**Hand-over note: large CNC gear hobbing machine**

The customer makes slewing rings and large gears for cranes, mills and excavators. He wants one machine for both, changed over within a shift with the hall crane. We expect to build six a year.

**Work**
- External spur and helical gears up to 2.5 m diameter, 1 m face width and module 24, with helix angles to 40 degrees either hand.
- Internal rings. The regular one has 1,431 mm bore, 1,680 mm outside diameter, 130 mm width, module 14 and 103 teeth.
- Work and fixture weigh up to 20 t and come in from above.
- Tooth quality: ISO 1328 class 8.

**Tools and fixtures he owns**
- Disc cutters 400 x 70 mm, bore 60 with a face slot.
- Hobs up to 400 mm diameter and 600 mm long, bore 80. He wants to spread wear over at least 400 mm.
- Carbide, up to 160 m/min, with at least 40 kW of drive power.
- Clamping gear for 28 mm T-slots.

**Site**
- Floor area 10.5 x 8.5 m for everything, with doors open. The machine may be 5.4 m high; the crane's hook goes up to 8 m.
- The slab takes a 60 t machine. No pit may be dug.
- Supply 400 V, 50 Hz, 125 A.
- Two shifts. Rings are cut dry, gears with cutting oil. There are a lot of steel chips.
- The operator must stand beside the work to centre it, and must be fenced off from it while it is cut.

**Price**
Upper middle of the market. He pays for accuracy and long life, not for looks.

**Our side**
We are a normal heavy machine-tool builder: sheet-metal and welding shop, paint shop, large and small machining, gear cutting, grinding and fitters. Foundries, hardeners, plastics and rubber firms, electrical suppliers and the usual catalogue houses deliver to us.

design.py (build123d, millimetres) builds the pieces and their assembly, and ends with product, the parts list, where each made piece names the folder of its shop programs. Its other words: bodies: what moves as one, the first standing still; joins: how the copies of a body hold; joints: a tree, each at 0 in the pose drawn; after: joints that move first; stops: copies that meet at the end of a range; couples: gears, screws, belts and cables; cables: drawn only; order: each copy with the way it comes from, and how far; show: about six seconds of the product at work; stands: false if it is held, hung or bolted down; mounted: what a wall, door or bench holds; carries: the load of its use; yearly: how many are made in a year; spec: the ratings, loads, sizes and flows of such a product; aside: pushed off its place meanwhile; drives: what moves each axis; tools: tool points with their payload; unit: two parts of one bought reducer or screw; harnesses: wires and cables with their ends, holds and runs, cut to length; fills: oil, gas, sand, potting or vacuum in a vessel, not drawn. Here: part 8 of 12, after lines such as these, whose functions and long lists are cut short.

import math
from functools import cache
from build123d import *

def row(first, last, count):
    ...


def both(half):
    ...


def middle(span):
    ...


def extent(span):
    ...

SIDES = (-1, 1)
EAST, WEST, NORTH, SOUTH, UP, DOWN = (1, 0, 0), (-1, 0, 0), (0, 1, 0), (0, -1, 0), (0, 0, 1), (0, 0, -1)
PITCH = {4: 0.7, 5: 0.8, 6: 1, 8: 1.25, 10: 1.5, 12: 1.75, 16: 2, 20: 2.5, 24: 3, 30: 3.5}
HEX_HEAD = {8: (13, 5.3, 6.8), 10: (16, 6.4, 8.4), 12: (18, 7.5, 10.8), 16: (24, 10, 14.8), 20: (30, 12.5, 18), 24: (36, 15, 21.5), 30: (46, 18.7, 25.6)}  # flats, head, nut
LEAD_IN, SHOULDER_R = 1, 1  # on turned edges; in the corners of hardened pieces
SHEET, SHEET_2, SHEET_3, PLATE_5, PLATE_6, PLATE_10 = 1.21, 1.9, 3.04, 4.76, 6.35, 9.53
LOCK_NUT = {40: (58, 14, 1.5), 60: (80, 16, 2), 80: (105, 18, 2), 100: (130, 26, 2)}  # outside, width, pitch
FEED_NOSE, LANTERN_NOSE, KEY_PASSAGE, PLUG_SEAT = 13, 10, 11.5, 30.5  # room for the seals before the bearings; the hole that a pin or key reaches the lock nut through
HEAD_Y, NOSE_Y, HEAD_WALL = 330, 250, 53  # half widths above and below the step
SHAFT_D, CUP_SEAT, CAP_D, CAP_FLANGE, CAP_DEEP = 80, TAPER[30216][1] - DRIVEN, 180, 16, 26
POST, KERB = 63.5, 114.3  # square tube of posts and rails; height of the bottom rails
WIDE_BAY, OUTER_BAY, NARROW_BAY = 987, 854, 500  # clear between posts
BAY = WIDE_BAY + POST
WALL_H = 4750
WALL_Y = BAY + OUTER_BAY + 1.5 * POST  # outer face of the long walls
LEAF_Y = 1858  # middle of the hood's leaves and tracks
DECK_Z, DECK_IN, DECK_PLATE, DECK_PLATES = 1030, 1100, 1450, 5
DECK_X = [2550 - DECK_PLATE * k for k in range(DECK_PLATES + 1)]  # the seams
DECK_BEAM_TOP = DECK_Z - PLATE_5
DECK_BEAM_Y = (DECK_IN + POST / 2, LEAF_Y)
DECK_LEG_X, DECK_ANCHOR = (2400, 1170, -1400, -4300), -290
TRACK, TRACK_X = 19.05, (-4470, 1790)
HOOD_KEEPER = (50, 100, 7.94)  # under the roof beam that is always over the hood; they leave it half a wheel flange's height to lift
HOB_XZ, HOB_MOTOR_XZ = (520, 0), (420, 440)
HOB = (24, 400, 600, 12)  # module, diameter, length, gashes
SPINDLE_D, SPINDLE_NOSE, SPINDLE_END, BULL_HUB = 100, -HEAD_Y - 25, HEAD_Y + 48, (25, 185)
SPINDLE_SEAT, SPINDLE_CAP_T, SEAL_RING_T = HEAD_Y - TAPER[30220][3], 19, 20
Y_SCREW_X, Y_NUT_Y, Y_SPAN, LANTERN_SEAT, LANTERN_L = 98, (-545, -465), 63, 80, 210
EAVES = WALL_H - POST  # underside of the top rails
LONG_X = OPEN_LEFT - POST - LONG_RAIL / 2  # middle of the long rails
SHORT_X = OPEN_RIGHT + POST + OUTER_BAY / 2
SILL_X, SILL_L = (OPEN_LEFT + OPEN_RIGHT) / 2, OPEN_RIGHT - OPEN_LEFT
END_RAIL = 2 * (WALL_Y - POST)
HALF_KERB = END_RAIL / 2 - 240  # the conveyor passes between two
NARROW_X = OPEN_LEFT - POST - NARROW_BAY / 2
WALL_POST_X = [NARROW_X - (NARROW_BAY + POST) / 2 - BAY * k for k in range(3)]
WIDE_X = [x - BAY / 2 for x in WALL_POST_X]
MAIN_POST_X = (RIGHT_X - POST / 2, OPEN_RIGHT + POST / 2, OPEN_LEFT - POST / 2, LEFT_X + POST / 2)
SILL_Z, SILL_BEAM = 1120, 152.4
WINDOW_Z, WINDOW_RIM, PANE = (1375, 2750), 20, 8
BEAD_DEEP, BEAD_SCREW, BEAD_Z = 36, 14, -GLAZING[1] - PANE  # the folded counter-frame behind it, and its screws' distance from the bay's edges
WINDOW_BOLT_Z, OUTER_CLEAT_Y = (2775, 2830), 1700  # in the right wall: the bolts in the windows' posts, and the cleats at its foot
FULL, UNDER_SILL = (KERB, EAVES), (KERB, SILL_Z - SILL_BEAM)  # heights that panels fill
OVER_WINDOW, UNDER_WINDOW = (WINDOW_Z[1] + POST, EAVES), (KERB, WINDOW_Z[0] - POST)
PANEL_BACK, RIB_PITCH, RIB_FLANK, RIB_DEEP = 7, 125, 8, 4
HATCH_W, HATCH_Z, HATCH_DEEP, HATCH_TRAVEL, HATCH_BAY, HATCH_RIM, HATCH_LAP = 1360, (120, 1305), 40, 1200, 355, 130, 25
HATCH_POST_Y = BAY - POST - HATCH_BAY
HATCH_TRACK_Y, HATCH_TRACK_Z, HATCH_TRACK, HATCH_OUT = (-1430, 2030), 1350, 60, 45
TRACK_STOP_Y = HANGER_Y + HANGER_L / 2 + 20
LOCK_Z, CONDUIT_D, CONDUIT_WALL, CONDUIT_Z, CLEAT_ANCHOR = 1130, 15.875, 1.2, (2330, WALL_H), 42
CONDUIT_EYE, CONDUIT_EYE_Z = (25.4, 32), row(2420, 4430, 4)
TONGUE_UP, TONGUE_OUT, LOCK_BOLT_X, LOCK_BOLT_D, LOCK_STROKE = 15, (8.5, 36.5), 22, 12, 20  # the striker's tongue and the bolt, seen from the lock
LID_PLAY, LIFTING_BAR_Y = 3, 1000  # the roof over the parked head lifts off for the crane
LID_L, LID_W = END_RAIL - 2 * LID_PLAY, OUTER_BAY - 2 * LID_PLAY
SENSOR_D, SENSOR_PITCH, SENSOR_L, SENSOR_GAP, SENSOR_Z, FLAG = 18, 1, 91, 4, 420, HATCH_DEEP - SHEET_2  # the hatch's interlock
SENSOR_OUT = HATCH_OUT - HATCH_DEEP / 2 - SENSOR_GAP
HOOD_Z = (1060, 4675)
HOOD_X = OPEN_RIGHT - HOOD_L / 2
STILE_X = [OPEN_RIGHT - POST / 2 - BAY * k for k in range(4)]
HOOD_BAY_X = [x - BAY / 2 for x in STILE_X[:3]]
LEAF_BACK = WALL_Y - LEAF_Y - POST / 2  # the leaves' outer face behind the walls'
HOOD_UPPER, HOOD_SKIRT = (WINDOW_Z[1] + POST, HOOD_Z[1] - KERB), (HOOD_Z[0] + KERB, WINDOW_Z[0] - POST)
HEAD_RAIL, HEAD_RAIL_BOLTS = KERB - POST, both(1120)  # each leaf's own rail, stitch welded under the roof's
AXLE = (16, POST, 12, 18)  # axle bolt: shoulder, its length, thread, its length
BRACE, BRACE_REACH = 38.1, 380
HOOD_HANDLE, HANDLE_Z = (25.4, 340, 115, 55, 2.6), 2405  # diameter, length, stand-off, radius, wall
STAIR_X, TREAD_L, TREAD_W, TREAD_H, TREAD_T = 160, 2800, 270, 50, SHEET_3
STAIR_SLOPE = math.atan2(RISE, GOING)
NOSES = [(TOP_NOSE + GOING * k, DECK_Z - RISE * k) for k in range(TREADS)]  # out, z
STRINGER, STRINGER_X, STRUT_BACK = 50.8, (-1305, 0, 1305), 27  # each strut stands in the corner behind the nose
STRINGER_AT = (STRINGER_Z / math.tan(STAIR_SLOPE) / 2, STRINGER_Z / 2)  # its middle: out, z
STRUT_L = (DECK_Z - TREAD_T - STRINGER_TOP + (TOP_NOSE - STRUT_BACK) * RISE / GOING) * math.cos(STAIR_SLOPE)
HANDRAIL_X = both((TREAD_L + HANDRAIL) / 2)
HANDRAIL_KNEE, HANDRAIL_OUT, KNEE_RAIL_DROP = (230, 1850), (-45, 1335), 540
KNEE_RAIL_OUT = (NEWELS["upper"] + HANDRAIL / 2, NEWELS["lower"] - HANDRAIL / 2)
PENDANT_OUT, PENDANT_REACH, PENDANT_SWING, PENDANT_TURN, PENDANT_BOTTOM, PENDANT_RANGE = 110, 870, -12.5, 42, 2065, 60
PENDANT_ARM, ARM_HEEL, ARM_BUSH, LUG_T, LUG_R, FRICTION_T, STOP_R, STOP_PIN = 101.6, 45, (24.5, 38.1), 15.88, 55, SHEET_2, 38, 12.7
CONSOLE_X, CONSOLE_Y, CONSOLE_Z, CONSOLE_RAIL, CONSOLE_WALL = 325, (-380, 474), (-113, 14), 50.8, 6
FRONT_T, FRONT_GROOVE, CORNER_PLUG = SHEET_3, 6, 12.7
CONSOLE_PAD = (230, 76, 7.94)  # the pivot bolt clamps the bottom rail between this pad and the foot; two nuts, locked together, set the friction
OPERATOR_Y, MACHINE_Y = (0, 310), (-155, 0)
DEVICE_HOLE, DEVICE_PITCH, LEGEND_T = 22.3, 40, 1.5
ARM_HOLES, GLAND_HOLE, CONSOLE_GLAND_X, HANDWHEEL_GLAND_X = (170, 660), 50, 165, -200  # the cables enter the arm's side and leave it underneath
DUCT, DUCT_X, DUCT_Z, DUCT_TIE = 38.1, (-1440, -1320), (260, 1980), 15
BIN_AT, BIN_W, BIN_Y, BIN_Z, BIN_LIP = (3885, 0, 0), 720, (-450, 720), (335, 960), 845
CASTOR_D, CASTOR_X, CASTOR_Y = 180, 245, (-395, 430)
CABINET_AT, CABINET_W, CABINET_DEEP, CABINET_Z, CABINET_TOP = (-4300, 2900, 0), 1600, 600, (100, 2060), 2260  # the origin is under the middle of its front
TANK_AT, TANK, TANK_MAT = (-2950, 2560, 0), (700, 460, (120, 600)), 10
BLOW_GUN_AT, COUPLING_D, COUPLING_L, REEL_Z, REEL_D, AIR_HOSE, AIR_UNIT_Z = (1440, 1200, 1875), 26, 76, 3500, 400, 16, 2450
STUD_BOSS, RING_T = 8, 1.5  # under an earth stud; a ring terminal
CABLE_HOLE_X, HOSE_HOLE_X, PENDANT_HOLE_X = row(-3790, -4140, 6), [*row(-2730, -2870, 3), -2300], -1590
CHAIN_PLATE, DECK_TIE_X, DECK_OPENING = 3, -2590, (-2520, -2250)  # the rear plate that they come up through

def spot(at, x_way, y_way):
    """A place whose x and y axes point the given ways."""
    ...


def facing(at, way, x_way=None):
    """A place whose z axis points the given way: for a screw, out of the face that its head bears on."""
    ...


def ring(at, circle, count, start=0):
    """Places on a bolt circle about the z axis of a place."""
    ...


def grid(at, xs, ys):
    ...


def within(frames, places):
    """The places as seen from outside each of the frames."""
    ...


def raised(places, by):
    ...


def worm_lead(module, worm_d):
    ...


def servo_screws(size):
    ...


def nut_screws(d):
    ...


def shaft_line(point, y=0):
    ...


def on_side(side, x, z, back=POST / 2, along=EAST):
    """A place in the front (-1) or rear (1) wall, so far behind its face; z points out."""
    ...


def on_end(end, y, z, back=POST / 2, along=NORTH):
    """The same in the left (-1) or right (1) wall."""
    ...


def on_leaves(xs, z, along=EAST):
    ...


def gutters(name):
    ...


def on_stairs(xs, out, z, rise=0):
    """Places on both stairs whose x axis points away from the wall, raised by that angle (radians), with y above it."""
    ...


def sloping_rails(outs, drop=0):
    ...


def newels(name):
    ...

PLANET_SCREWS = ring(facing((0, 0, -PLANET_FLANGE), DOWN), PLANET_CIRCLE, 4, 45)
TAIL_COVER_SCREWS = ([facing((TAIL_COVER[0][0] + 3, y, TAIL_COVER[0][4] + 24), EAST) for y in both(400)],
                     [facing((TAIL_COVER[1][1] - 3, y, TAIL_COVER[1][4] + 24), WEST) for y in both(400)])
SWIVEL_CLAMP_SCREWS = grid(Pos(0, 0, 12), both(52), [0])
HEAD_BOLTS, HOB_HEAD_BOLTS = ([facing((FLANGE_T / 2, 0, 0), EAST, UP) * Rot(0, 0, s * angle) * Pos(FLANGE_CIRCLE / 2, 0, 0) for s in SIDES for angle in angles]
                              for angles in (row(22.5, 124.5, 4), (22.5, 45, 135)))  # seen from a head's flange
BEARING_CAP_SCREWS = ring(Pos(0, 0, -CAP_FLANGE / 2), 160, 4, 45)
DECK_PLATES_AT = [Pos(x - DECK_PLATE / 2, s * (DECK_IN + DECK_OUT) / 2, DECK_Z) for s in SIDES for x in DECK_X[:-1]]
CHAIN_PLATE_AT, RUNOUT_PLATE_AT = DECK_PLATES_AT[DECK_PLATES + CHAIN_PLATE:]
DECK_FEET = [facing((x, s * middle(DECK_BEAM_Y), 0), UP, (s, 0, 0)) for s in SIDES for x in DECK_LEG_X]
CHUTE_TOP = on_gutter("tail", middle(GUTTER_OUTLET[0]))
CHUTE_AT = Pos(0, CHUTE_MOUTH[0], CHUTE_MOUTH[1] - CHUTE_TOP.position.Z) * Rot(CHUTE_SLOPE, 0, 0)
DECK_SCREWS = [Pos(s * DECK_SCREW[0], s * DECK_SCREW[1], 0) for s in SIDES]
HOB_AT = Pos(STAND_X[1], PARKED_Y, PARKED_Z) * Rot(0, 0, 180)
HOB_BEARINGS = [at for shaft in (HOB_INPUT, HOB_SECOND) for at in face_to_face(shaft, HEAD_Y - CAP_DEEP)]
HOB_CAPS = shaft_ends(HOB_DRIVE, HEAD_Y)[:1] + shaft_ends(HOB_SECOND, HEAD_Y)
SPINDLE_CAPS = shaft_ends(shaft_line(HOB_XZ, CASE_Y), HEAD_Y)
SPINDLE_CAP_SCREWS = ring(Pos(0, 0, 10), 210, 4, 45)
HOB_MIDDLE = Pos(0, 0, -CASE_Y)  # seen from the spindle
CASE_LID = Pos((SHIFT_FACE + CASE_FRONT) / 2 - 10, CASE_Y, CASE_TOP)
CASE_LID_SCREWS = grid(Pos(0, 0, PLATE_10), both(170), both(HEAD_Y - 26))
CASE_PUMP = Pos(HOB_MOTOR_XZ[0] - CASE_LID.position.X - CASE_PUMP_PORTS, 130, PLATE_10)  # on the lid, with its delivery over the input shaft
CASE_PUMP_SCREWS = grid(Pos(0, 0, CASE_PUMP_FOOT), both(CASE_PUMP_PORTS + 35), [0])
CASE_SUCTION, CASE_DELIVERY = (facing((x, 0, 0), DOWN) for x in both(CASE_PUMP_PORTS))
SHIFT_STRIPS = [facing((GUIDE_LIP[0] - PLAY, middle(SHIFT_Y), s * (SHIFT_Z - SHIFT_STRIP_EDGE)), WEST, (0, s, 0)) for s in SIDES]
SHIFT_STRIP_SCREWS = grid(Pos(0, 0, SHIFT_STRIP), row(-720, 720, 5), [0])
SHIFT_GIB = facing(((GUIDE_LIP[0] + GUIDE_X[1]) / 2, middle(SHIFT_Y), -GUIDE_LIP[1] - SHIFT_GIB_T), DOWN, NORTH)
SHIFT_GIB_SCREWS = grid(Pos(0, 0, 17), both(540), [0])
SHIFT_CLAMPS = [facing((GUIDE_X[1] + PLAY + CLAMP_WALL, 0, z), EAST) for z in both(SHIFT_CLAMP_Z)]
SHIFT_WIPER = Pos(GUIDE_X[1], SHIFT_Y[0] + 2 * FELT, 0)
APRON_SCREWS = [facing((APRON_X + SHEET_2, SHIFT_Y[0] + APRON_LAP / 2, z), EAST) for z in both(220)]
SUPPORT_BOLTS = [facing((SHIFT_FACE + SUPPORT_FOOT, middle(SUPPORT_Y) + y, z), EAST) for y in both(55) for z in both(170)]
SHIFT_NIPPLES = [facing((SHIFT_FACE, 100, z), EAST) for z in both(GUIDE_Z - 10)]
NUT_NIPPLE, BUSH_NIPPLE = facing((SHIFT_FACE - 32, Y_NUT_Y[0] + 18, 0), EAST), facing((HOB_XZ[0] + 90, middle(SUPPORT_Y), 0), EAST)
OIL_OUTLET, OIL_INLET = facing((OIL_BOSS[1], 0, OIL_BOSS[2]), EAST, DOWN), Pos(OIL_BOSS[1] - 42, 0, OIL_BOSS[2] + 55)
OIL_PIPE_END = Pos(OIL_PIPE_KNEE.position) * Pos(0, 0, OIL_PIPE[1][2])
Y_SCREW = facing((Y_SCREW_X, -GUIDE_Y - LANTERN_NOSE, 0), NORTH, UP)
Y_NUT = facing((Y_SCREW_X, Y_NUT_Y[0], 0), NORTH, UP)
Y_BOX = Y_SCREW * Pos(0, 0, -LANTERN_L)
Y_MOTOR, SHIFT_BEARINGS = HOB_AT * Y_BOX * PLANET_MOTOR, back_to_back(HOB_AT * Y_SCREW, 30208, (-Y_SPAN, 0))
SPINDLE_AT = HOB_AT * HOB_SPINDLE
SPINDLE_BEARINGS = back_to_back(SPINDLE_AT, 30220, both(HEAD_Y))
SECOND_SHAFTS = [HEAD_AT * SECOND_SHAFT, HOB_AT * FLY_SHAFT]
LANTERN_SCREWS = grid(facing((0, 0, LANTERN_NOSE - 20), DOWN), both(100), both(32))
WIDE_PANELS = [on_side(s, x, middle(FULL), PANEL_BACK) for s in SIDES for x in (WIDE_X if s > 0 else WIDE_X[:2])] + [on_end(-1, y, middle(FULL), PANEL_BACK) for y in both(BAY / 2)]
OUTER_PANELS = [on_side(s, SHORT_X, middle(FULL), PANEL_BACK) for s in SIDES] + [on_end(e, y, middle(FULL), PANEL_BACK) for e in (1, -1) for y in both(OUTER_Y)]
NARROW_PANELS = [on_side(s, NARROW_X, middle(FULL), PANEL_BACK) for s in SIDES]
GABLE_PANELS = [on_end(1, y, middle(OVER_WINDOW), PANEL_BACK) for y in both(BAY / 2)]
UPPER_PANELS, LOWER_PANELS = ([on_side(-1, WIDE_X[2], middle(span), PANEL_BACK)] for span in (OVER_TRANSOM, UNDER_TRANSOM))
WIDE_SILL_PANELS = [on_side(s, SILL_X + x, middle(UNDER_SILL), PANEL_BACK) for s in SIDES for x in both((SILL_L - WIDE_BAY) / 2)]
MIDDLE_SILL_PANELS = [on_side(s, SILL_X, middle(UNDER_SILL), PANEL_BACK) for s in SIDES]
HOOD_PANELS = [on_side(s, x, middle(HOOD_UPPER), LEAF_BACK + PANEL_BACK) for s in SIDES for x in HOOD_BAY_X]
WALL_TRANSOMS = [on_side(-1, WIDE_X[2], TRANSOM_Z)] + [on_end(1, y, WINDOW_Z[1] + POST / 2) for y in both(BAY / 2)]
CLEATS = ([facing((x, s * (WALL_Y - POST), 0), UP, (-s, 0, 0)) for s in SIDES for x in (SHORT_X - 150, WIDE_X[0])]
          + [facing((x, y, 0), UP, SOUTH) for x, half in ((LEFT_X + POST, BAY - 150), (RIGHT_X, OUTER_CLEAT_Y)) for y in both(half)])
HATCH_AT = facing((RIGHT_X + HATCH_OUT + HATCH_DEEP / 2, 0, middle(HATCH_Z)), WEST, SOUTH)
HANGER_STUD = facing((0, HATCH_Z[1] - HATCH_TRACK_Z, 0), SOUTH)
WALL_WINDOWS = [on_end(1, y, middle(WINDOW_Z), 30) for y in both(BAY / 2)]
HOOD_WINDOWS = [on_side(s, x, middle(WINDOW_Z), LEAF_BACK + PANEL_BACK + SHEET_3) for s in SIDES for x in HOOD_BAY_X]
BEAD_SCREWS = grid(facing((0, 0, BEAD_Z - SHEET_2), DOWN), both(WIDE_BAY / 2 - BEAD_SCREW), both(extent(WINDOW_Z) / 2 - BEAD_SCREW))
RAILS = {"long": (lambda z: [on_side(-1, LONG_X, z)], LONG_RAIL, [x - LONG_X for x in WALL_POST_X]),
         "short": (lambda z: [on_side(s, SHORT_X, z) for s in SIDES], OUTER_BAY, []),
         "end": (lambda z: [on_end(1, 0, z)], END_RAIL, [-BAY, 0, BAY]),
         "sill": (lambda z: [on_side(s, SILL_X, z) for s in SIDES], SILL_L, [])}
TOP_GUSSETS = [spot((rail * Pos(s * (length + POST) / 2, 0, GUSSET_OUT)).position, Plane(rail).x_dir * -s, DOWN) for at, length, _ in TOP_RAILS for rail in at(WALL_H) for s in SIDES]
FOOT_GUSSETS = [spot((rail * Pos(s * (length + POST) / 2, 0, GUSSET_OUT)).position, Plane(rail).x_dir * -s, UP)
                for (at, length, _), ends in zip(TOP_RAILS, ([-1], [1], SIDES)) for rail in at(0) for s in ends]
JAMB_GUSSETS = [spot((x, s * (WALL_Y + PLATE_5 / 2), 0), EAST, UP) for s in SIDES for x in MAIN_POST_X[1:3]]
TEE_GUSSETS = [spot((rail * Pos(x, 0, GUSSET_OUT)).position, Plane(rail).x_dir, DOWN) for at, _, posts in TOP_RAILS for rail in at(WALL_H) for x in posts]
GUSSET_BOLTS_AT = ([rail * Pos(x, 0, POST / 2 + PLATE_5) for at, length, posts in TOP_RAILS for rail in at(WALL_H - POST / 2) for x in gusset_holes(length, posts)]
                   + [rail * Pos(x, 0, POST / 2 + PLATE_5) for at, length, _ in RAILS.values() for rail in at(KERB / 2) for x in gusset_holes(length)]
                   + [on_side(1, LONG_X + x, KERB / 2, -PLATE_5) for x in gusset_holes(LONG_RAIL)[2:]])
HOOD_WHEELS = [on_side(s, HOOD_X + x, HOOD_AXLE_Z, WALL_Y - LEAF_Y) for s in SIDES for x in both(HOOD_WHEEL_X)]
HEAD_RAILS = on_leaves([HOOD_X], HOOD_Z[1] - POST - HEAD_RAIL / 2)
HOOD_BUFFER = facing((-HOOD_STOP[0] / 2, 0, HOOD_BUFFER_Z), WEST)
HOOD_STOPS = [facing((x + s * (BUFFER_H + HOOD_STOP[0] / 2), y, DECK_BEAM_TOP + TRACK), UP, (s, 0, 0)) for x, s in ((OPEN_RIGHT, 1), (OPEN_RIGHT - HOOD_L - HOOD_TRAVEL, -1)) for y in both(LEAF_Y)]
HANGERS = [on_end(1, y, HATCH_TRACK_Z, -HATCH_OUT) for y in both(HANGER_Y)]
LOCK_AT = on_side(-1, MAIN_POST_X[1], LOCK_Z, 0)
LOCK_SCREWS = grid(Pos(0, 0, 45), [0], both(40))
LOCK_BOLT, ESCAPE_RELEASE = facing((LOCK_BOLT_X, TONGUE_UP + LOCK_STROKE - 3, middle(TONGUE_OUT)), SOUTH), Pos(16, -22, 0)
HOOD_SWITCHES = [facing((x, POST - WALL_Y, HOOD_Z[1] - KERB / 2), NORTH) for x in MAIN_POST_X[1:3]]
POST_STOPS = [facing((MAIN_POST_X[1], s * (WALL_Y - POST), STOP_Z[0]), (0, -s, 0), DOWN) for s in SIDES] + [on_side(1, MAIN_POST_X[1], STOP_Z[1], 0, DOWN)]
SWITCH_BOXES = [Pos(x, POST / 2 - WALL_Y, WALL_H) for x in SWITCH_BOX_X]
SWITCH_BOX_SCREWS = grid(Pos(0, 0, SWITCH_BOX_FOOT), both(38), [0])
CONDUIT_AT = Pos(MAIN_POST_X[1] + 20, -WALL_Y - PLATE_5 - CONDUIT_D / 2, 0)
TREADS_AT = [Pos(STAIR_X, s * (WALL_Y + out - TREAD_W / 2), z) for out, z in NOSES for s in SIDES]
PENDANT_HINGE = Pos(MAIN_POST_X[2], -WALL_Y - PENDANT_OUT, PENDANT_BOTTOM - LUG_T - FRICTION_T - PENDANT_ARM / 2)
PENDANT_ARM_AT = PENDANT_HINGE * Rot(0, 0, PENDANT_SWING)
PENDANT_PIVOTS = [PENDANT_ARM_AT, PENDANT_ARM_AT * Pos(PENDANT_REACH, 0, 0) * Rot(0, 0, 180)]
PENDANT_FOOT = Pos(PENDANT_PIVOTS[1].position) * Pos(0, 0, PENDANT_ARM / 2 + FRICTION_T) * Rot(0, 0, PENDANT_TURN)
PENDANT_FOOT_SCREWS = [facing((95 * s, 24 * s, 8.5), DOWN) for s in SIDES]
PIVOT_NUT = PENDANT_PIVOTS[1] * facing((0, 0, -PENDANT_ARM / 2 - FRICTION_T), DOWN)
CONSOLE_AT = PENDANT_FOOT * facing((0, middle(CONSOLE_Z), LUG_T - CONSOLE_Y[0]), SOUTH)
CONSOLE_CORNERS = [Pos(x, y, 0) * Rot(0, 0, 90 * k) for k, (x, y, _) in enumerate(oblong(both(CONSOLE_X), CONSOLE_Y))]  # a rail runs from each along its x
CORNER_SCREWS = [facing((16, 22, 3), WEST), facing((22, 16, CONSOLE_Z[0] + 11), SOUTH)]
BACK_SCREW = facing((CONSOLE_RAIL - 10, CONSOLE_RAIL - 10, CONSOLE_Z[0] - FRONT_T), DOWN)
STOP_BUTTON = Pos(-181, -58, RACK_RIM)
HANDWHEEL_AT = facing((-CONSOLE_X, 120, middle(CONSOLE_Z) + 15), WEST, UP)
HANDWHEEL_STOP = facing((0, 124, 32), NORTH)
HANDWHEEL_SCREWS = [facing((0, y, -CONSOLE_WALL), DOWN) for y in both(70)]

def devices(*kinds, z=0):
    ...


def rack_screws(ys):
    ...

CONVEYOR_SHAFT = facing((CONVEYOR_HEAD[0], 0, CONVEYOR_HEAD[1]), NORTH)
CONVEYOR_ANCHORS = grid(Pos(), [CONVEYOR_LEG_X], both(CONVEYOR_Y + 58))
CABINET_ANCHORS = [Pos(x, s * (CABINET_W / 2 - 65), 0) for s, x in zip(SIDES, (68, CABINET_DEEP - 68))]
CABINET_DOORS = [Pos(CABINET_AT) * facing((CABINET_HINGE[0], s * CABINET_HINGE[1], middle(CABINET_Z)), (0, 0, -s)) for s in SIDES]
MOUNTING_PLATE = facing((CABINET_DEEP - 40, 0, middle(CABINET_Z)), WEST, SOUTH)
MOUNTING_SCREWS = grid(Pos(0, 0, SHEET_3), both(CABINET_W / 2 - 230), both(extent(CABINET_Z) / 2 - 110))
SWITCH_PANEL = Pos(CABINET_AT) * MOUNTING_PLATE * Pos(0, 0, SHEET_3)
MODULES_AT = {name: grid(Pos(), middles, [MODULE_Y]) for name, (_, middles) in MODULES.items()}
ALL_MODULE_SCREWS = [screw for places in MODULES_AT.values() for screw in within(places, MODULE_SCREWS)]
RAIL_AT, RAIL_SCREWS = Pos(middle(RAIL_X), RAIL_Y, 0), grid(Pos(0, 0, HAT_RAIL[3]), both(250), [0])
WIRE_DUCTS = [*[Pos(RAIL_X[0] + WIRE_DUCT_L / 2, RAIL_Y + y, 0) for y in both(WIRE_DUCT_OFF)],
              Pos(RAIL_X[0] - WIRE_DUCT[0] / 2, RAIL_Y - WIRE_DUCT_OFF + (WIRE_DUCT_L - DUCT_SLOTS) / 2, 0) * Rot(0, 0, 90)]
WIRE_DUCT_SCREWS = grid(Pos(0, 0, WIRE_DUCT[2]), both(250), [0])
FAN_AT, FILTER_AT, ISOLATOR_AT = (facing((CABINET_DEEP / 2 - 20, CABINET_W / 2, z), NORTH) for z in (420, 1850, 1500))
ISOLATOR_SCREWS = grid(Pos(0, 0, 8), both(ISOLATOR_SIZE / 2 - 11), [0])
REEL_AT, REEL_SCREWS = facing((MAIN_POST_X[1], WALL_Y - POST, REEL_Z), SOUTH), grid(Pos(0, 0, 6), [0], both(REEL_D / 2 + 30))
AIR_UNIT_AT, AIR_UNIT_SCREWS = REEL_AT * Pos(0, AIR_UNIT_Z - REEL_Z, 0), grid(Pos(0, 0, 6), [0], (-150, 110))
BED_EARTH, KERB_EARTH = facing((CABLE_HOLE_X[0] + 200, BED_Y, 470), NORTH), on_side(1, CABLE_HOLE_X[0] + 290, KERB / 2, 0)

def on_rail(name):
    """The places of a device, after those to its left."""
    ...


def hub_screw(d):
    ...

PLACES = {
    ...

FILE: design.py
    "Tail cover screw": TAIL_COVER_SCREWS[0] + TAIL_COVER_SCREWS[1],
    "Hob head base": [HOB_AT],
    "Hob head bolt": within(HOB_AT, HOB_HEAD_BOLTS),
    "Shift slide": [HOB_AT],
    "Shift strip": within(HOB_AT, SHIFT_STRIPS),
    "Shift strip screw": within(HOB_AT, within(SHIFT_STRIPS, SHIFT_STRIP_SCREWS)),
    "Shift gib": [HOB_AT * SHIFT_GIB],
    "Shift gib screw": within(HOB_AT * SHIFT_GIB, SHIFT_GIB_SCREWS),
    "Shift wiper": [HOB_AT * SHIFT_WIPER],
    "Shift clamp": within(HOB_AT, SHIFT_CLAMPS),
    "Shift clamp screw": within(HOB_AT, within(SHIFT_CLAMPS, SWIVEL_CLAMP_SCREWS)),
    "Shift apron": [HOB_AT],
    "Apron screw": within(HOB_AT, APRON_SCREWS),
    "Gear case lid": [HOB_AT * CASE_LID],
    "Case pump": [HOB_AT * CASE_LID * CASE_PUMP],
    "Case pump screw": within(HOB_AT * CASE_LID * CASE_PUMP, CASE_PUMP_SCREWS),
    "Case suction pipe": [HOB_AT * CASE_LID * CASE_PUMP * CASE_SUCTION],
    "Spray bar": [HOB_AT * CASE_LID * CASE_PUMP * CASE_DELIVERY],
    "Gear case screw": within(HOB_AT, within(CASE_LID, CASE_LID_SCREWS) + within(HOB_CAPS, BEARING_CAP_SCREWS) + within(SPINDLE_CAPS, SPINDLE_CAP_SCREWS)),
    "Hob drive bearing cup": within(HOB_AT, HOB_BEARINGS),
    "Hob drive bearing cone": within(HOB_AT, HOB_BEARINGS),
    "Flywheel": SECOND_SHAFTS[1:],
    "Hob spindle": [SPINDLE_AT],
    "Bull wheel": [SPINDLE_AT],
    "Bull wheel key": [SPINDLE_AT * Pos(0, 0, middle(BULL_HUB))],
    "Front spindle spacer": [SPINDLE_AT * Pos(0, 0, z) for z in row(BULL_HUB[0], -SPINDLE_SEAT, 3)[1:]],
    "Rear spindle spacer": [SPINDLE_AT * Pos(0, 0, BULL_HUB[1])],
    "Spindle bearing cup": SPINDLE_BEARINGS,
    "Spindle bearing cone": SPINDLE_BEARINGS,
    "Spindle lock nut": [SPINDLE_AT * Pos(0, 0, HEAD_Y + SEAL_RING_T)],
    "Seal ring": [SPINDLE_AT * Pos(0, 0, HEAD_Y)],
    "Spindle seal": within(within(HOB_AT, SPINDLE_CAPS), [facing((0, 0, SPINDLE_CAP_T - 3), DOWN)]),
    "Spindle cap": within(HOB_AT, SPINDLE_CAPS),
    "Hob arbor": [SPINDLE_AT],
    "Hob": [SPINDLE_AT * HOB_MIDDLE],
    "Hob key": [SPINDLE_AT * HOB_MIDDLE],
    "Hob nut": [SPINDLE_AT * HOB_MIDDLE * Pos(0, 0, -HOB[2] / 2 - LOCK_NUT[SHAFT_D][1])],
    "Drawbar": [SPINDLE_AT * Pos(0, 0, SPINDLE_END + 30)],
    "Drawbar nut": [SPINDLE_AT * Pos(0, 0, SPINDLE_END)],
    "Arbor support": [HOB_AT],
    "Arbor bush": [HOB_AT * shaft_line(HOB_XZ)],
    "Grease nipple": within(HOB_AT, [NUT_NIPPLE, *SHIFT_NIPPLES, BUSH_NIPPLE]),
    "Arbor support bolt": within(HOB_AT, SUPPORT_BOLTS),
    "Y screw": [HOB_AT * Y_SCREW],
    "Y nut": [HOB_AT * Y_NUT],
    "Y nut screw": within(HOB_AT * Y_NUT, nut_screws(50)),
    "Shift lantern": [HOB_AT * Y_SCREW],
    "Shift lantern screw": within(HOB_AT * Y_SCREW, LANTERN_SCREWS),
    "Shift bearing cup": SHIFT_BEARINGS,
    "Shift bearing cone": SHIFT_BEARINGS,
    "Shift lock nut": [HOB_AT * Y_SCREW * Pos(0, 0, -Y_SPAN - LOCK_NUT[40][1])],
    "Shift screw seal": [HOB_AT * Y_SCREW * facing((0, 0, LANTERN_NOSE - LEAD_IN), DOWN)],
    "Y screw key": [HOB_AT * Y_SCREW],
    "Shift coupling": [HOB_AT * Y_SCREW],
    "Oil coupling": [HOB_AT * OIL_INLET],
    "Oil pipe": [HOB_AT * OIL_OUTLET],
    "Fan nozzle": [HOB_AT * OIL_OUTLET * OIL_PIPE_END],
    "Y gearbox": [HOB_AT * Y_BOX],
    "Y gearbox shaft": [HOB_AT * Y_BOX],
    "Y gearbox hub": [Y_MOTOR],
    "Y gearbox clamp screw": [Y_MOTOR * hub_screw(24)],
    "Y gearbox screw": within(HOB_AT * Y_BOX, PLANET_SCREWS),
    "Y motor": [Y_MOTOR],
    "Y motor shaft": [Y_MOTOR],
    "Y motor screw": within(Y_MOTOR, servo_screws("small")),
    # Decks, chip conveyor and bin
    "Deck foot": DECK_FEET,
    "Deck anchor": within(DECK_FEET, [Pos(0, DECK_ANCHOR, 0)]),
    "Deck leg": within(DECK_FEET, [spot((0, y, (DECK_BEAM_TOP - POST + PLATE_10) / 2), UP, NORTH) for y in both(extent(DECK_BEAM_Y) / 2)]),
    "Deck beam": [Pos(middle(DECK_X[::DECK_PLATES]), s * y, DECK_BEAM_TOP - POST / 2) for s in SIDES for y in DECK_BEAM_Y],
    "Deck joist": [facing((x, s * middle(DECK_BEAM_Y), DECK_BEAM_TOP - POST / 2), UP, (0, s, 0)) for s in SIDES for x in DECK_X],
    "Deck plate": DECK_PLATES_AT[:DECK_PLATES + CHAIN_PLATE],
    "Chain deck plate": [CHAIN_PLATE_AT],
    "Runout plate": [RUNOUT_PLATE_AT],
    "Cable tray": [Pos(0, 0, PLATE_10)],
    "Cross tray": [facing((PENDANT_HOLE_X, 0, 0), UP, NORTH)],
    "Deck screw": within(DECK_PLATES_AT, DECK_SCREWS),
    "Bed gutter": gutters("bed"),
    "Housing gutter": gutters("housing"),
    "Tail gutter": gutters("tail")[:1],
    "Rear tail gutter": gutters("tail")[1:],
    "Chip chute": within(ring(CHUTE_TOP, 0, 2, 180), [CHUTE_AT]),
    "Hood track": grid(Pos(0, 0, DECK_BEAM_TOP), [middle(TRACK_X)], both(LEAF_Y)),
    "Hood stop": HOOD_STOPS,
    "Hood buffer": within(HOOD_STOPS, [HOOD_BUFFER]),
    "Hood keeper": grid(Pos(0, 0, EAVES - HOOD_KEEPER[2]), [MAIN_POST_X[2]], both(LEAF_Y)),
    "Conveyor case": [Pos()],
    "Conveyor belt": [Pos()],
    "Conveyor motor": [CONVEYOR_SHAFT],
    "Conveyor motor shaft": [CONVEYOR_SHAFT],
    "Conveyor anchor": CONVEYOR_ANCHORS,
    "Bin tub": [Pos(BIN_AT)],
    "Bin chassis": [Pos(BIN_AT)],
    "Bin wheel": within(grid(Pos(BIN_AT), both(CASTOR_X), CASTOR_Y), [facing((0, 0, CASTOR_D / 2), EAST)]),
    # Hood
    "Hood bottom rail": [on_side(s, HOOD_X, HOOD_Z[0] + KERB / 2, WALL_Y - LEAF_Y, (-s, 0, 0)) for s in SIDES],
    "Hood top rail": on_leaves([HOOD_X], HOOD_Z[1] - POST / 2),
    "Hood head rail": HEAD_RAILS,
    "Head rail bolt": within(HEAD_RAILS, grid(Pos(0, 0, POST / 2), HEAD_RAIL_BOLTS, [0])),
    "Hood stile": on_leaves(STILE_X, middle(HOOD_Z), UP),
    "Transom": on_leaves(HOOD_BAY_X, WINDOW_Z[0] - POST / 2) + on_leaves(HOOD_BAY_X, WINDOW_Z[1] + POST / 2) + WALL_TRANSOMS,
    "Hood beam": [facing((x, 0, HOOD_Z[1] - POST / 2), UP, NORTH) for x in STILE_X],
    "Hood brace": [spot((x, s * (LEAF_Y - (POST + BRACE_REACH) / 2), HOOD_Z[1] - POST - BRACE_REACH / 2), (0, -s, 1), (0, s, 1)) for s in SIDES for x in STILE_X[::3]],
    "Hood panel": HOOD_PANELS,
    "Hood skirt": [on_side(s, x, middle(HOOD_SKIRT), LEAF_BACK + PANEL_BACK) for s in SIDES for x in HOOD_BAY_X],
    "Hood roof panel": [Pos(x, 0, HOOD_Z[1] - PANEL_BACK) for x in HOOD_BAY_X],
    "Window frame": HOOD_WINDOWS + WALL_WINDOWS,
    "Pane": HOOD_WINDOWS + WALL_WINDOWS,
    "Glazing gasket": HOOD_WINDOWS + WALL_WINDOWS,
    "Window bead": within(HOOD_WINDOWS + WALL_WINDOWS, [facing((0, 0, BEAD_Z), DOWN)]),
    "Bead screw": within(HOOD_WINDOWS + WALL_WINDOWS, BEAD_SCREWS),
    "Hood handle": [on_side(s, STILE_X[0], HANDLE_Z, LEAF_BACK, UP) for s in SIDES],
    "Hood striker": [Pos(LOCK_AT.position) * Pos(0, 0, TONGUE_UP)],
    "Hood flag": [on_side(-1, at.position.X - 18, at.position.Z, LEAF_BACK - FLAG / 2) for at in HOOD_SWITCHES],
    "Hood wheel": HOOD_WHEELS,
    "Hood axle": raised(HOOD_WHEELS, POST / 2),
    "Hood axle nut": within(HOOD_WHEELS, [facing((0, 0, POST / 2 - AXLE[1]), DOWN)]),
    # Walls, roof and hatch
    "Main post": [on_side(s, MAIN_POST_X[k], WALL_H / 2, along=UP) for s in SIDES for k in (2, 0, 3) if (s, k) != (-1, 2)],
    "Pendant post": [on_side(-1, MAIN_POST_X[2], WALL_H / 2, along=UP)],
    "Reel post": [on_side(1, MAIN_POST_X[1], WALL_H / 2, along=UP)],
    "Lock post": [on_side(-1, MAIN_POST_X[1], WALL_H / 2, along=UP)],
    "Wall post": [on_side(s, x, middle(FULL), along=UP) for s in SIDES for x in WALL_POST_X] + [on_end(-1, y, middle(FULL), along=UP) for y in (-BAY, 0, BAY)],
    "Window jamb": [on_end(1, y, middle(FULL), along=UP) for y in both(BAY)],
    "Window bolt": [on_end(1, y, z, 0) for y in (-BAY, 0, BAY) for z in WINDOW_BOLT_Z],
    "Window post": [on_end(1, 0, (WINDOW_Z[0] + EAVES) / 2, along=UP)],
    "Hatch post": [on_end(1, -HATCH_POST_Y, middle(UNDER_WINDOW), along=UP)],
    "Sensor post": [on_end(1, HATCH_POST_Y, middle(UNDER_WINDOW), along=UP)],
    "Sill post": [on_side(s, SILL_X + x, middle(UNDER_SILL), along=UP) for s in SIDES for x in both((OUTER_BAY + POST) / 2)],
    "Long top rail": RAILS["long"][0](WALL_H - POST / 2),
    "Rear top rail": [on_side(1, LONG_X, WALL_H - POST / 2)],
    "Short top rail": RAILS["short"][0](WALL_H - POST / 2),
    "End top rail": RAILS["end"][0](WALL_H - POST / 2),
    "Long kerb": RAILS["long"][0](KERB / 2)[:1],
    "Cable kerb": [on_side(1, LONG_X, KERB / 2)],
    "Short kerb": RAILS["short"][0](KERB / 2),
    "End kerb": [on_end(-1, 0, KERB / 2)],
    "Half kerb": [on_end(1, s * (END_RAIL - HALF_KERB) / 2, KERB / 2, along=(0, -s, 0)) for s in SIDES],
    "Sill kerb": RAILS["sill"][0](KERB / 2),
    "Sill beam": RAILS["sill"][0](SILL_Z - SILL_BEAM / 2),
    "Hatch lintel": [on_end(1, 0, WINDOW_Z[0] - POST / 2)],
    "Roof beam": [facing((x, 0, WALL_H - POST / 2), UP, NORTH) for x in (*MAIN_POST_X[1:3], *WALL_POST_X, MAIN_POST_X[3])],
    "Lid beam": [facing((SHORT_X + x, 0, WALL_H - POST / 2), UP, NORTH) for x in both((LID_W - POST) / 2)],
    "Lifting bar": [spot((SHORT_X, y + PLATE_10 / 2, WALL_H), EAST, UP) for y in both(LIFTING_BAR_Y)],

    "Top gusset": TOP_GUSSETS,
    "Tee gusset": TEE_GUSSETS,
    "Foot gusset": FOOT_GUSSETS,
    "Jamb gusset": JAMB_GUSSETS,
    "Gusset bolt": GUSSET_BOLTS_AT,
    "Floor cleat": CLEATS,
    "Wall anchor": within(CLEATS, [Pos(0, CLEAT_ANCHOR, 0)]),
    "Wide panel": WIDE_PANELS,
    "Outer panel": OUTER_PANELS,
    "Narrow panel": NARROW_PANELS,
    "Gable panel": GABLE_PANELS,
    "Upper panel": UPPER_PANELS,
    "Lower panel": LOWER_PANELS,
    "Wide sill panel": WIDE_SILL_PANELS,
    "Middle sill panel": MIDDLE_SILL_PANELS,
    "Hatch side panel": [on_end(1, y, middle(UNDER_WINDOW), PANEL_BACK) for y in both((BAY + HATCH_POST_Y) / 2)],
    "Wide roof panel": [Pos(x, 0, WALL_H - PANEL_BACK) for x in WIDE_X],
    "Outer roof panel": [Pos(SHORT_X, 0, WALL_H - PANEL_BACK)],
    "Narrow roof panel": [Pos(NARROW_X, 0, WALL_H - PANEL_BACK)],
    "Hatch": [HATCH_AT],
    "Hatch panel": [HATCH_AT * facing((0, 0, SHEET_2), DOWN)],
    "Hatch handle": [HATCH_AT * facing(((HATCH_W - HATCH_RIM) / 2, 440, 0), DOWN)],
    "Hatch flag": [on_end(1, HATCH_POST_Y, SENSOR_Z, -SENSOR_OUT - SENSOR_GAP - FLAG / 2, UP)],
    "Hatch sensor": [on_end(1, HATCH_POST_Y, SENSOR_Z, 0)],
    "Hatch track": [on_end(1, middle(HATCH_TRACK_Y), HATCH_TRACK_Z, -HATCH_OUT)],
    "Track stop": [on_end(1, y, HATCH_TRACK_Z, -HATCH_OUT) for y in (-TRACK_STOP_Y, TRACK_STOP_Y + HATCH_TRAVEL)],
    "Hatch hanger": HANGERS,
    "Hanger nut": raised(within(HANGERS, [HANGER_STUD]), SHEET_2),
    "Hood lock": [LOCK_AT],
    "Hood lock bolt": [LOCK_AT * LOCK_BOLT],
    "Hood lock screw": within(LOCK_AT, LOCK_SCREWS),
    "Switch pad": SWITCH_BOXES,
    "Junction box": raised(SWITCH_BOXES, PLATE_10),
    "Hood switch": HOOD_SWITCHES,
    "Junction box screw": within(raised(SWITCH_BOXES, PLATE_10), SWITCH_BOX_SCREWS),
    "Conduit": raised([CONDUIT_AT], CONDUIT_Z[0]),
    "Conduit eye": [CONDUIT_AT * Pos(0, 0, z) for z in CONDUIT_EYE_Z],
    "Post stop": POST_STOPS,
    # Stairs
    "Stringer": on_stairs(STRINGER_X, *STRINGER_AT, -STAIR_SLOPE),
    "Tread strut": within([top for out, z in NOSES for top in on_stairs(STRINGER_X, out - STRUT_BACK, z - TREAD_T, math.pi / 2 - STAIR_SLOPE)], [Pos(-STRUT_L / 2, 0, 0)]),
    "Tread": TREADS_AT,
    "Stair soffit": within(on_stairs([0], *STRINGER_AT, -STAIR_SLOPE), [facing((0, -STRINGER / 2, 0), SOUTH)]),
    "Upper newel": newels("upper"),
    "Lower newel": newels("lower"),
    "Handrail": sloping_rails((HANDRAIL_KNEE[0], HANDRAIL_OUT[1])),
    "Handrail end": on_stairs(HANDRAIL_X, (HANDRAIL_OUT[0] + HANDRAIL_KNEE[0]) / 2, HANDRAIL_KNEE[1]),
    "Knee rail": sloping_rails(KNEE_RAIL_OUT, KNEE_RAIL_DROP),
    # Pendant
    "Pendant lug": [PENDANT_HINGE * Pos(0, 0, z) for z in (-PENDANT_ARM / 2 - FRICTION_T - LUG_T, PENDANT_ARM / 2 + FRICTION_T)],
    "Duct": [spot((DUCT_X[0], -WALL_Y - DUCT / 2, middle(DUCT_Z)), UP, WEST)],
    "Duct elbow": [spot((middle(DUCT_X), -WALL_Y - DUCT / 2, DUCT_Z[1]), WEST, UP)],
    "Pendant arm": [PENDANT_ARM_AT * Pos(PENDANT_REACH / 2, 0, 0)],
    "Arm bush": PENDANT_PIVOTS,
    "Arm plug": within(PENDANT_PIVOTS, [facing((-ARM_HEEL, 0, 0), WEST)]),
    "Arm stop pin": within(PENDANT_PIVOTS, [Pos(STOP_R, 0, PENDANT_ARM / 2)]),
    "Friction washer": within(PENDANT_PIVOTS, [Pos(0, 0, -PENDANT_ARM / 2 - FRICTION_T), Pos(0, 0, PENDANT_ARM / 2)]),
    "Pendant hinge bolt": [PENDANT_HINGE * Pos(0, 0, PENDANT_ARM / 2 + FRICTION_T + LUG_T)],
    "Pendant hinge nut": [PENDANT_HINGE * facing((0, 0, -PENDANT_ARM / 2 - FRICTION_T - LUG_T), DOWN)],
    "Pendant pivot bolt": [PENDANT_FOOT * Pos(0, 0, LUG_T + CONSOLE_WALL + CONSOLE_PAD[2])],
    "Pivot nut": [PIVOT_NUT],
    "Pivot lock nut": raised([PIVOT_NUT], HEX_HEAD[24][2]),
    "Console pad": [PENDANT_FOOT * Pos(0, 0, LUG_T + CONSOLE_WALL)],
    "Pendant foot": [PENDANT_FOOT],
    "Pendant foot screw": within(PENDANT_FOOT, PENDANT_FOOT_SCREWS),
    "Console bottom rail": [CONSOLE_AT * CONSOLE_CORNERS[0]],
    "Console right rail": [CONSOLE_AT * CONSOLE_CORNERS[1]],
    "Console top rail": [CONSOLE_AT * CONSOLE_CORNERS[2]],
    "Console left rail": [CONSOLE_AT * CONSOLE_CORNERS[3]],
    "Console corner": within(CONSOLE_AT, CONSOLE_CORNERS),
    "Corner screw": within(CONSOLE_AT, within(CONSOLE_CORNERS, CORNER_SCREWS)),
    "Console front": [CONSOLE_AT],
    "Console back": [CONSOLE_AT * Pos(0, 0, CONSOLE_Z[0] - FRONT_T)],
    "Console back screw": within(CONSOLE_AT, within(CONSOLE_CORNERS, [BACK_SCREW])),
    "Operator panel": [CONSOLE_AT],
    "Operator keys": [CONSOLE_AT],
    "Screen": [CONSOLE_AT],
    "Machine panel": [CONSOLE_AT],
    "Machine keys": [CONSOLE_AT],
    "Emergency stop": [CONSOLE_AT * STOP_BUTTON],
    "Emergency stop disc": [CONSOLE_AT * STOP_BUTTON],
    "Panel screw": within(CONSOLE_AT, rack_screws(OPERATOR_Y) + rack_screws(MACHINE_Y)),
    "Legend holder": within(CONSOLE_AT, devices("white lamp", "red lamp", "green lamp", "white button", "red button", "key", z=LEGEND_T)),
    "Blanking plug": within(CONSOLE_AT, devices("blank")),
    "White lamp": within(CONSOLE_AT, devices("white lamp", z=LEGEND_T)),
    "Red lamp": within(CONSOLE_AT, devices("red lamp", z=LEGEND_T)),
    "Green lamp": within(CONSOLE_AT, devices("green lamp", z=LEGEND_T)),
    "Door lamp": within(CONSOLE_AT, devices("beacon")),
    "White button": within(CONSOLE_AT, devices("white button", z=LEGEND_T)),
    "Red button": within(CONSOLE_AT, devices("red button", z=LEGEND_T)),
    "Black button": within(CONSOLE_AT, devices("button", z=LEGEND_T)),
    "Key switch": within(CONSOLE_AT, devices("key", z=LEGEND_T)),
    "Selector switch": within(CONSOLE_AT, devices("selector")),
    "Handwheel box": [CONSOLE_AT * HANDWHEEL_AT],
    "Handwheel stop": [CONSOLE_AT * HANDWHEEL_AT * HANDWHEEL_STOP],
    "Handwheel screw": within(CONSOLE_AT * HANDWHEEL_AT, HANDWHEEL_SCREWS),
    "Conduit gland": [PENDANT_ARM_AT * facing((ARM_HOLES[1], 0, -PENDANT_ARM / 2), DOWN), CONSOLE_AT * facing((CONSOLE_GLAND_X, CONSOLE_Y[0], middle(CONSOLE_Z)), SOUTH)],
    # Cabinet and hydraulic unit
    "Cabinet": [Pos(CABINET_AT)],
    "Cabinet door": CABINET_DOORS,
    "Mounting plate": [Pos(CABINET_AT) * MOUNTING_PLATE],
    "Mounting plate screw": within(Pos(CABINET_AT) * MOUNTING_PLATE, MOUNTING_SCREWS),
    "Supply module": within(SWITCH_PANEL, MODULES_AT["Supply module"]),
    "Spindle drive": within(SWITCH_PANEL, MODULES_AT["Spindle drive"]),
    "Servo drive": within(SWITCH_PANEL, MODULES_AT["Servo drive"]),
    "Module screw": within(SWITCH_PANEL, ALL_MODULE_SCREWS),
    "Device rail": [SWITCH_PANEL * RAIL_AT],
    "Wire duct": within(SWITCH_PANEL, WIRE_DUCTS),
    "Rail screw": within(SWITCH_PANEL, within(RAIL_AT, RAIL_SCREWS) + within(WIRE_DUCTS, WIRE_DUCT_SCREWS)),
    "Main breaker": on_rail("Main breaker"),
    "Line contactor": on_rail("Line contactor"),
    "Control breaker": on_rail("Control breaker"),
    "Control supply": on_rail("Control supply"),
    "Safety relay": on_rail("Safety relay"),
    "Controller": on_rail("Controller"),
    "Terminal strip": on_rail("Terminal strip"),
    "Motor starter": on_rail("Motor starter"),
    "Main switch": [Pos(CABINET_AT) * ISOLATOR_AT],
    "Main switch screw": within(Pos(CABINET_AT) * ISOLATOR_AT, ISOLATOR_SCREWS),
    "Cabinet fan": [Pos(CABINET_AT) * FAN_AT],
    "Cabinet filter": [Pos(CABINET_AT) * FILTER_AT],
    "Earth screw": raised([BED_EARTH, KERB_EARTH], RING_T),
    "Power unit": [Pos(TANK_AT)],
    "Cabinet anchor": within(Pos(CABINET_AT), CABINET_ANCHORS),
    "Tank mat": [Pos(TANK_AT)],
    "Air unit": [AIR_UNIT_AT],
    "Air unit screw": within(AIR_UNIT_AT, AIR_UNIT_SCREWS),
    "Hose reel": [REEL_AT],
    "Hose reel screw": within(REEL_AT, REEL_SCREWS),
    "Hose stop": [Pos(BLOW_GUN_AT)],
    "Blow gun": [Pos(BLOW_GUN_AT) * Rot(0, 0, 120)],
}
# A fastener or unit that serves in several places is one piece, whose copies are numbered through.
SHARED = {
    "Cap screw M6x16": ("X scale head screw", "Lube pump screw", "Wheel cover screw", "Z scale head screw", "Handwheel screw", "Oil pump screw", "Main switch screw",
                        "Console back screw", "Module screw", "Junction box screw", "Rail screw", "Bead screw", *[f"{name} gearbox clamp screw" for name in ("Index", "Feed", "A", "Y")]),
    "Cap screw M6x50": ("X scale screw", "Z scale screw", "Corner screw"),
    "Cap screw M8x16": ("X cover screw", "Drag chain screw", "Radial chain screw", "Tail cover screw", "Mounting plate screw", "Hose reel screw", "Air unit screw", "Earth screw", "Oil valve screw",
                        "Apron screw"),
    "Cap screw M8x25": ("Pad screw", "Encoder screw", "A motor screw", "Swivel clamp screw", "Idler pin screw", "Head cap screw", "Gear case screw", "Y gearbox screw", "Y motor screw",
                        "Shift gib screw", "Shift clamp screw", "Pendant foot screw", "X scale bracket screw", "Z scale bracket screw", "Case pump screw"),
    "Cap screw M8x55": ("Swivel cover screw", "A gearbox screw", "Hood lock screw"),
    "Cap screw M10x35": ("Slide gib screw", "Terminal box screw", "Cable riser screw", "Y nut screw"),
    "Cap screw M12x45": ("X nut screw", "Z nut screw", "Balance screw", "Shift lantern screw", "Arm flange screw", "Gallows screw", "C motor screw", "X motor screw", "Z motor screw",
                         "Motor ring screw"),
    "Cap screw M16x65": ("End bracket screw", "Shift strip screw"),
    "Cap screw M16x100": ("Index cover screw", "Swivel wheel screw"),
    "Cap screw M16x120": ("Index gearbox screw", "Feed gearbox screw"),
    "Cap screw M20x70": ("Keep plate screw", "X stop screw"),
    "Cap screw M24x90": ("Hub screw", "Arbor support bolt"),
    "Cap screw M30x80": ("Head bolt", "Hob head bolt"),
    "Floor anchor": ("Deck anchor", "Conveyor anchor", "Wall anchor", "Cabinet anchor"),
    "Hex bolt M8x16": ("Gusset bolt", "Head rail bolt", "Window bolt"),
    "Hex bolt M24x180": ("Pendant hinge bolt", "Pendant pivot bolt"),
    "Hex bolt M30x110": ("Bed bolt", "Head stand bolt"),
    "Nut M12": ("Hood axle nut", "Hanger nut"),
    "Nut M24": ("Clamp nut", "Drawbar nut", "Pendant hinge nut", "Pivot nut", "Pivot lock nut"),
    "Sunk screw M6x16": ("X wiper screw", "Z wiper screw", "Deck screw"),
    "End buffer": ("X buffer", "Z buffer", "Hood buffer"),
    "Bearing lock nut": ("Feed lock nut", "Cutter lock nut"),
    "Gearbox key": ("Index worm key", "Feed screw key"),
    "Shaft seal": ("Input seal", "Feed screw seal"),
    "Spring clamp": ("Swivel clamp", "Shift clamp"),
    "Metering unit": ("X metering unit", "Z metering unit"),
    "Door flag": ("Hood flag", "Hatch flag"),
    "Newel": ("Upper newel", "Lower newel"),
    "Taper bearing cup": ("Index bearing cup", "Head bearing cup", "Hob drive bearing cup"),
    "Taper bearing cone": ("Index bearing cone", "Head bearing cone", "Hob drive bearing cone"),
    "Feed motor": ("C motor", "X motor"),
    "Feed motor shaft": ("C motor shaft", "X motor shaft"),
    "Bevel gearbox": ("Index gearbox", "Feed gearbox"),
    "Bevel gearbox output": ("Index gearbox output", "Feed gearbox output"),
    "Setting motor": ("A motor", "Y motor"),
    "Setting motor shaft": ("A motor shaft", "Y motor shaft"),
    "Planetary gearbox": ("A gearbox", "Y gearbox"),
    "Planetary gearbox shaft": ("A gearbox shaft", "Y gearbox shaft"),
    "Planetary gearbox hub": ("A gearbox hub", "Y gearbox hub"),
}
PLACES |= {name: [place for use in uses for place in PLACES[use]] for name, uses in SHARED.items()}
SHARED_COPY = {copy: f"{name}-{n + 1}" for name, uses in SHARED.items() for n, copy in enumerate(f"{use}-{k + 1}" for use in uses for k in range(len(PLACES[use])))}


def placed(piece, name):
    return [place * piece for place in PLACES[name]]


def every(*names):
    """All copies of the pieces named; a copy's own name stands for itself."""
    return [SHARED_COPY.get(copy, copy) for name in names for copy in ([f"{name}-{k + 1}" for k in range(len(PLACES[name]))] if name in PLACES else [name])]


def place_of(copy):
    name, _, number = copy.rpartition("-")
    return PLACES[name][int(number) - 1]


def joined(how, name, *others, count=1):
    """Joins each copy of a piece to the nearest copies of the others."""
    return [[copy, other, how] for copy in every(name)
            for other in sorted(every(*others), key=lambda near: (place_of(near).position - place_of(copy).position).length)[:count]]


def put(way, travel, *names):
    return {"put": every(*names), "from": list(way), "travel": travel}


def axially(travel, *names):
    """Steps in which each copy comes down its own z axis (up it, if the travel is negative)."""
    ways = {}
    for copy in every(*names):
        way = Plane(place_of(copy)).z_dir * math.copysign(1, travel)
        ways.setdefault(tuple(round(part, 6) + 0.0 for part in way), []).append(copy)
    return [put(way, abs(travel), *copies) for way, copies in ways.items()]


def unit(name, way, travel, *steps):
    """A unit that is built aside in these steps and then fitted."""
    return [{"group": name, "steps": list(steps)}, {"put": [f"@{name}"], "from": list(way), "travel": travel}]


def singly(way, travel, *names):
    """A step for each of the pieces, all from one side."""
    return [put(way, travel, name) for name in names]


def in_turn(travel, *names):
    """The pieces one after the other, each along its own z axis."""
    return [step for name in names for step in axially(travel, name)]


def one_by_one(travel, *names):
    return in_turn(travel, *every(*names))


def by_side(way, travel, *names):
    """A step for the front copies and one for the rear."""
    return [put(way, travel, *on(side, *names)) for side in SIDES]


def some(name, *numbers):
    return every(*[f"{name}-{k}" for k in numbers])


def rings(name, *numbers):
    """Cups and cones of taper roller bearings."""
    return [copy for half in ("cup", "cone") for copy in (some(f"{name} {half}", *numbers) or every(f"{name} {half}"))]


def paired(how, names, others):
    return [[copy, other, how] for copy, other in zip(every(*names), every(*others), strict=True)]


def onto(how, other, *names):
    return [[copy, every(other)[0], how] for copy in every(*names)]


def screwed_in(copy, worm, travel):
    """A worm is turned through its wheel's teeth."""
    return {**put(NORTH, travel, copy), "lead": worm_lead(*worm[:2]), "at": list(place_of(copy).position)}


def quarter_turned(name, travel):
    """Each clamp's hammer head passes the throat of its T-slot and is then turned."""
    return [{**put(WEST, travel, clamp), "turn": {"at": list(place_of(clamp).position), "axis": list(WEST), "angle": 90}} for clamp in every(name)]


def made(folder, material, finish, **more):
    return {"folder": folder, "material": material, "finish": finish, **more}


def bought(name, material, finish, kg, **more):
    return {"bought": name, "material": material, "finish": finish, "grams": round(1000 * kg), **more}


def thread(d, place, span, male=False, pitch=None):
    return {"male": male, "d": d, "pitch": pitch or PITCH[d], "from": list((place * Pos(0, 0, span[0])).position), "to": list((place * Pos(0, 0, span[1])).position)}


def joint(name, kind, on, moves, place, **more):
    """A joint along or about the z axis of a place."""
    return {"name": name, "type": kind, "on": on, "moves": moves, "at": list(place.position), "axis": [round(part, 9) for part in Plane(place).z_dir], **more}


def geared(follows, drive, ratio, follower, driver, **more):
    return {"follows": follows, "drive": drive, "ratio": ratio, "between": every(follower, driver), **more}


def end(copy, place, by="lead", **more):
    """An end of a harness, which leaves along the place's z axis."""
    return {"on": every(copy)[0], "by": by, "at": list(place.position), "out": list(Plane(place).z_dir), "row": list(Plane(place).x_dir), **more}


def socket(copy, at, out, by="lead", **more):
    """The same, seen from the copy's own origin."""
    return end(copy, place_of(every(copy)[0]) * facing(at, out), by, **more)


def points(frame, *ats):
    return [list((frame * Pos(*at)).position) for at in ats]


def hold(name, frame, at, along, **how):
    """A place where a bundle is held or, without more words, branches."""
    place = frame * facing(at, along)
    return {"name": name, "at": list(place.position), "along": list(Plane(place).z_dir), **how}


def clip(name, frame, at, along, copy, **more):
    """A self-adhesive cable clip."""
    return hold(name, frame, at, along, by="glue", on=copy, **more)


def harness(name, cut, ends, *runs, cables=(), after="Cabinet filter-1", **more):
    """A run lists ends, holds and points; a hold stands in full once, and then by its name. cut: the free lengths of the runs that aren't dressed, in turn."""
    lengths, holds, laid, pins = iter(cut), {}, [], dict.fromkeys(ends, 0)
    for run in (run if isinstance(run, dict) else {"via": run} for run in runs):
        via = []
        for stop in run["via"]:
            if isinstance(stop, dict):
                holds[stop["name"]], stop = {word: value for word, value in stop.items() if word != "name"}, stop["name"]
            via += [list(stop)] if not isinstance(stop, str) else [stop, None]
        laid.append({**run, "via": [stop or (0 if run.get("dressed") else next(lengths, 0)) for stop in via[:-1]]})
    for one in cables:
        for core in one.get("cores", ()):  # each takes the next free pin at both ends
            for k, key in enumerate((one["from"], one["to"]), 1):
                pins[key] += 1
                core.insert(k, str(pins[key]))
    return {"name": name, "after": after, "ends": ends, "holds": holds, "runs": laid, "cables": list(cables), **more}


def lug(copy, stud, out):
    """A ring terminal on an M8 stud or screw."""
    return end(copy, facing(stud.position, out, tuple(Plane(stud).z_dir)), "ring M8")
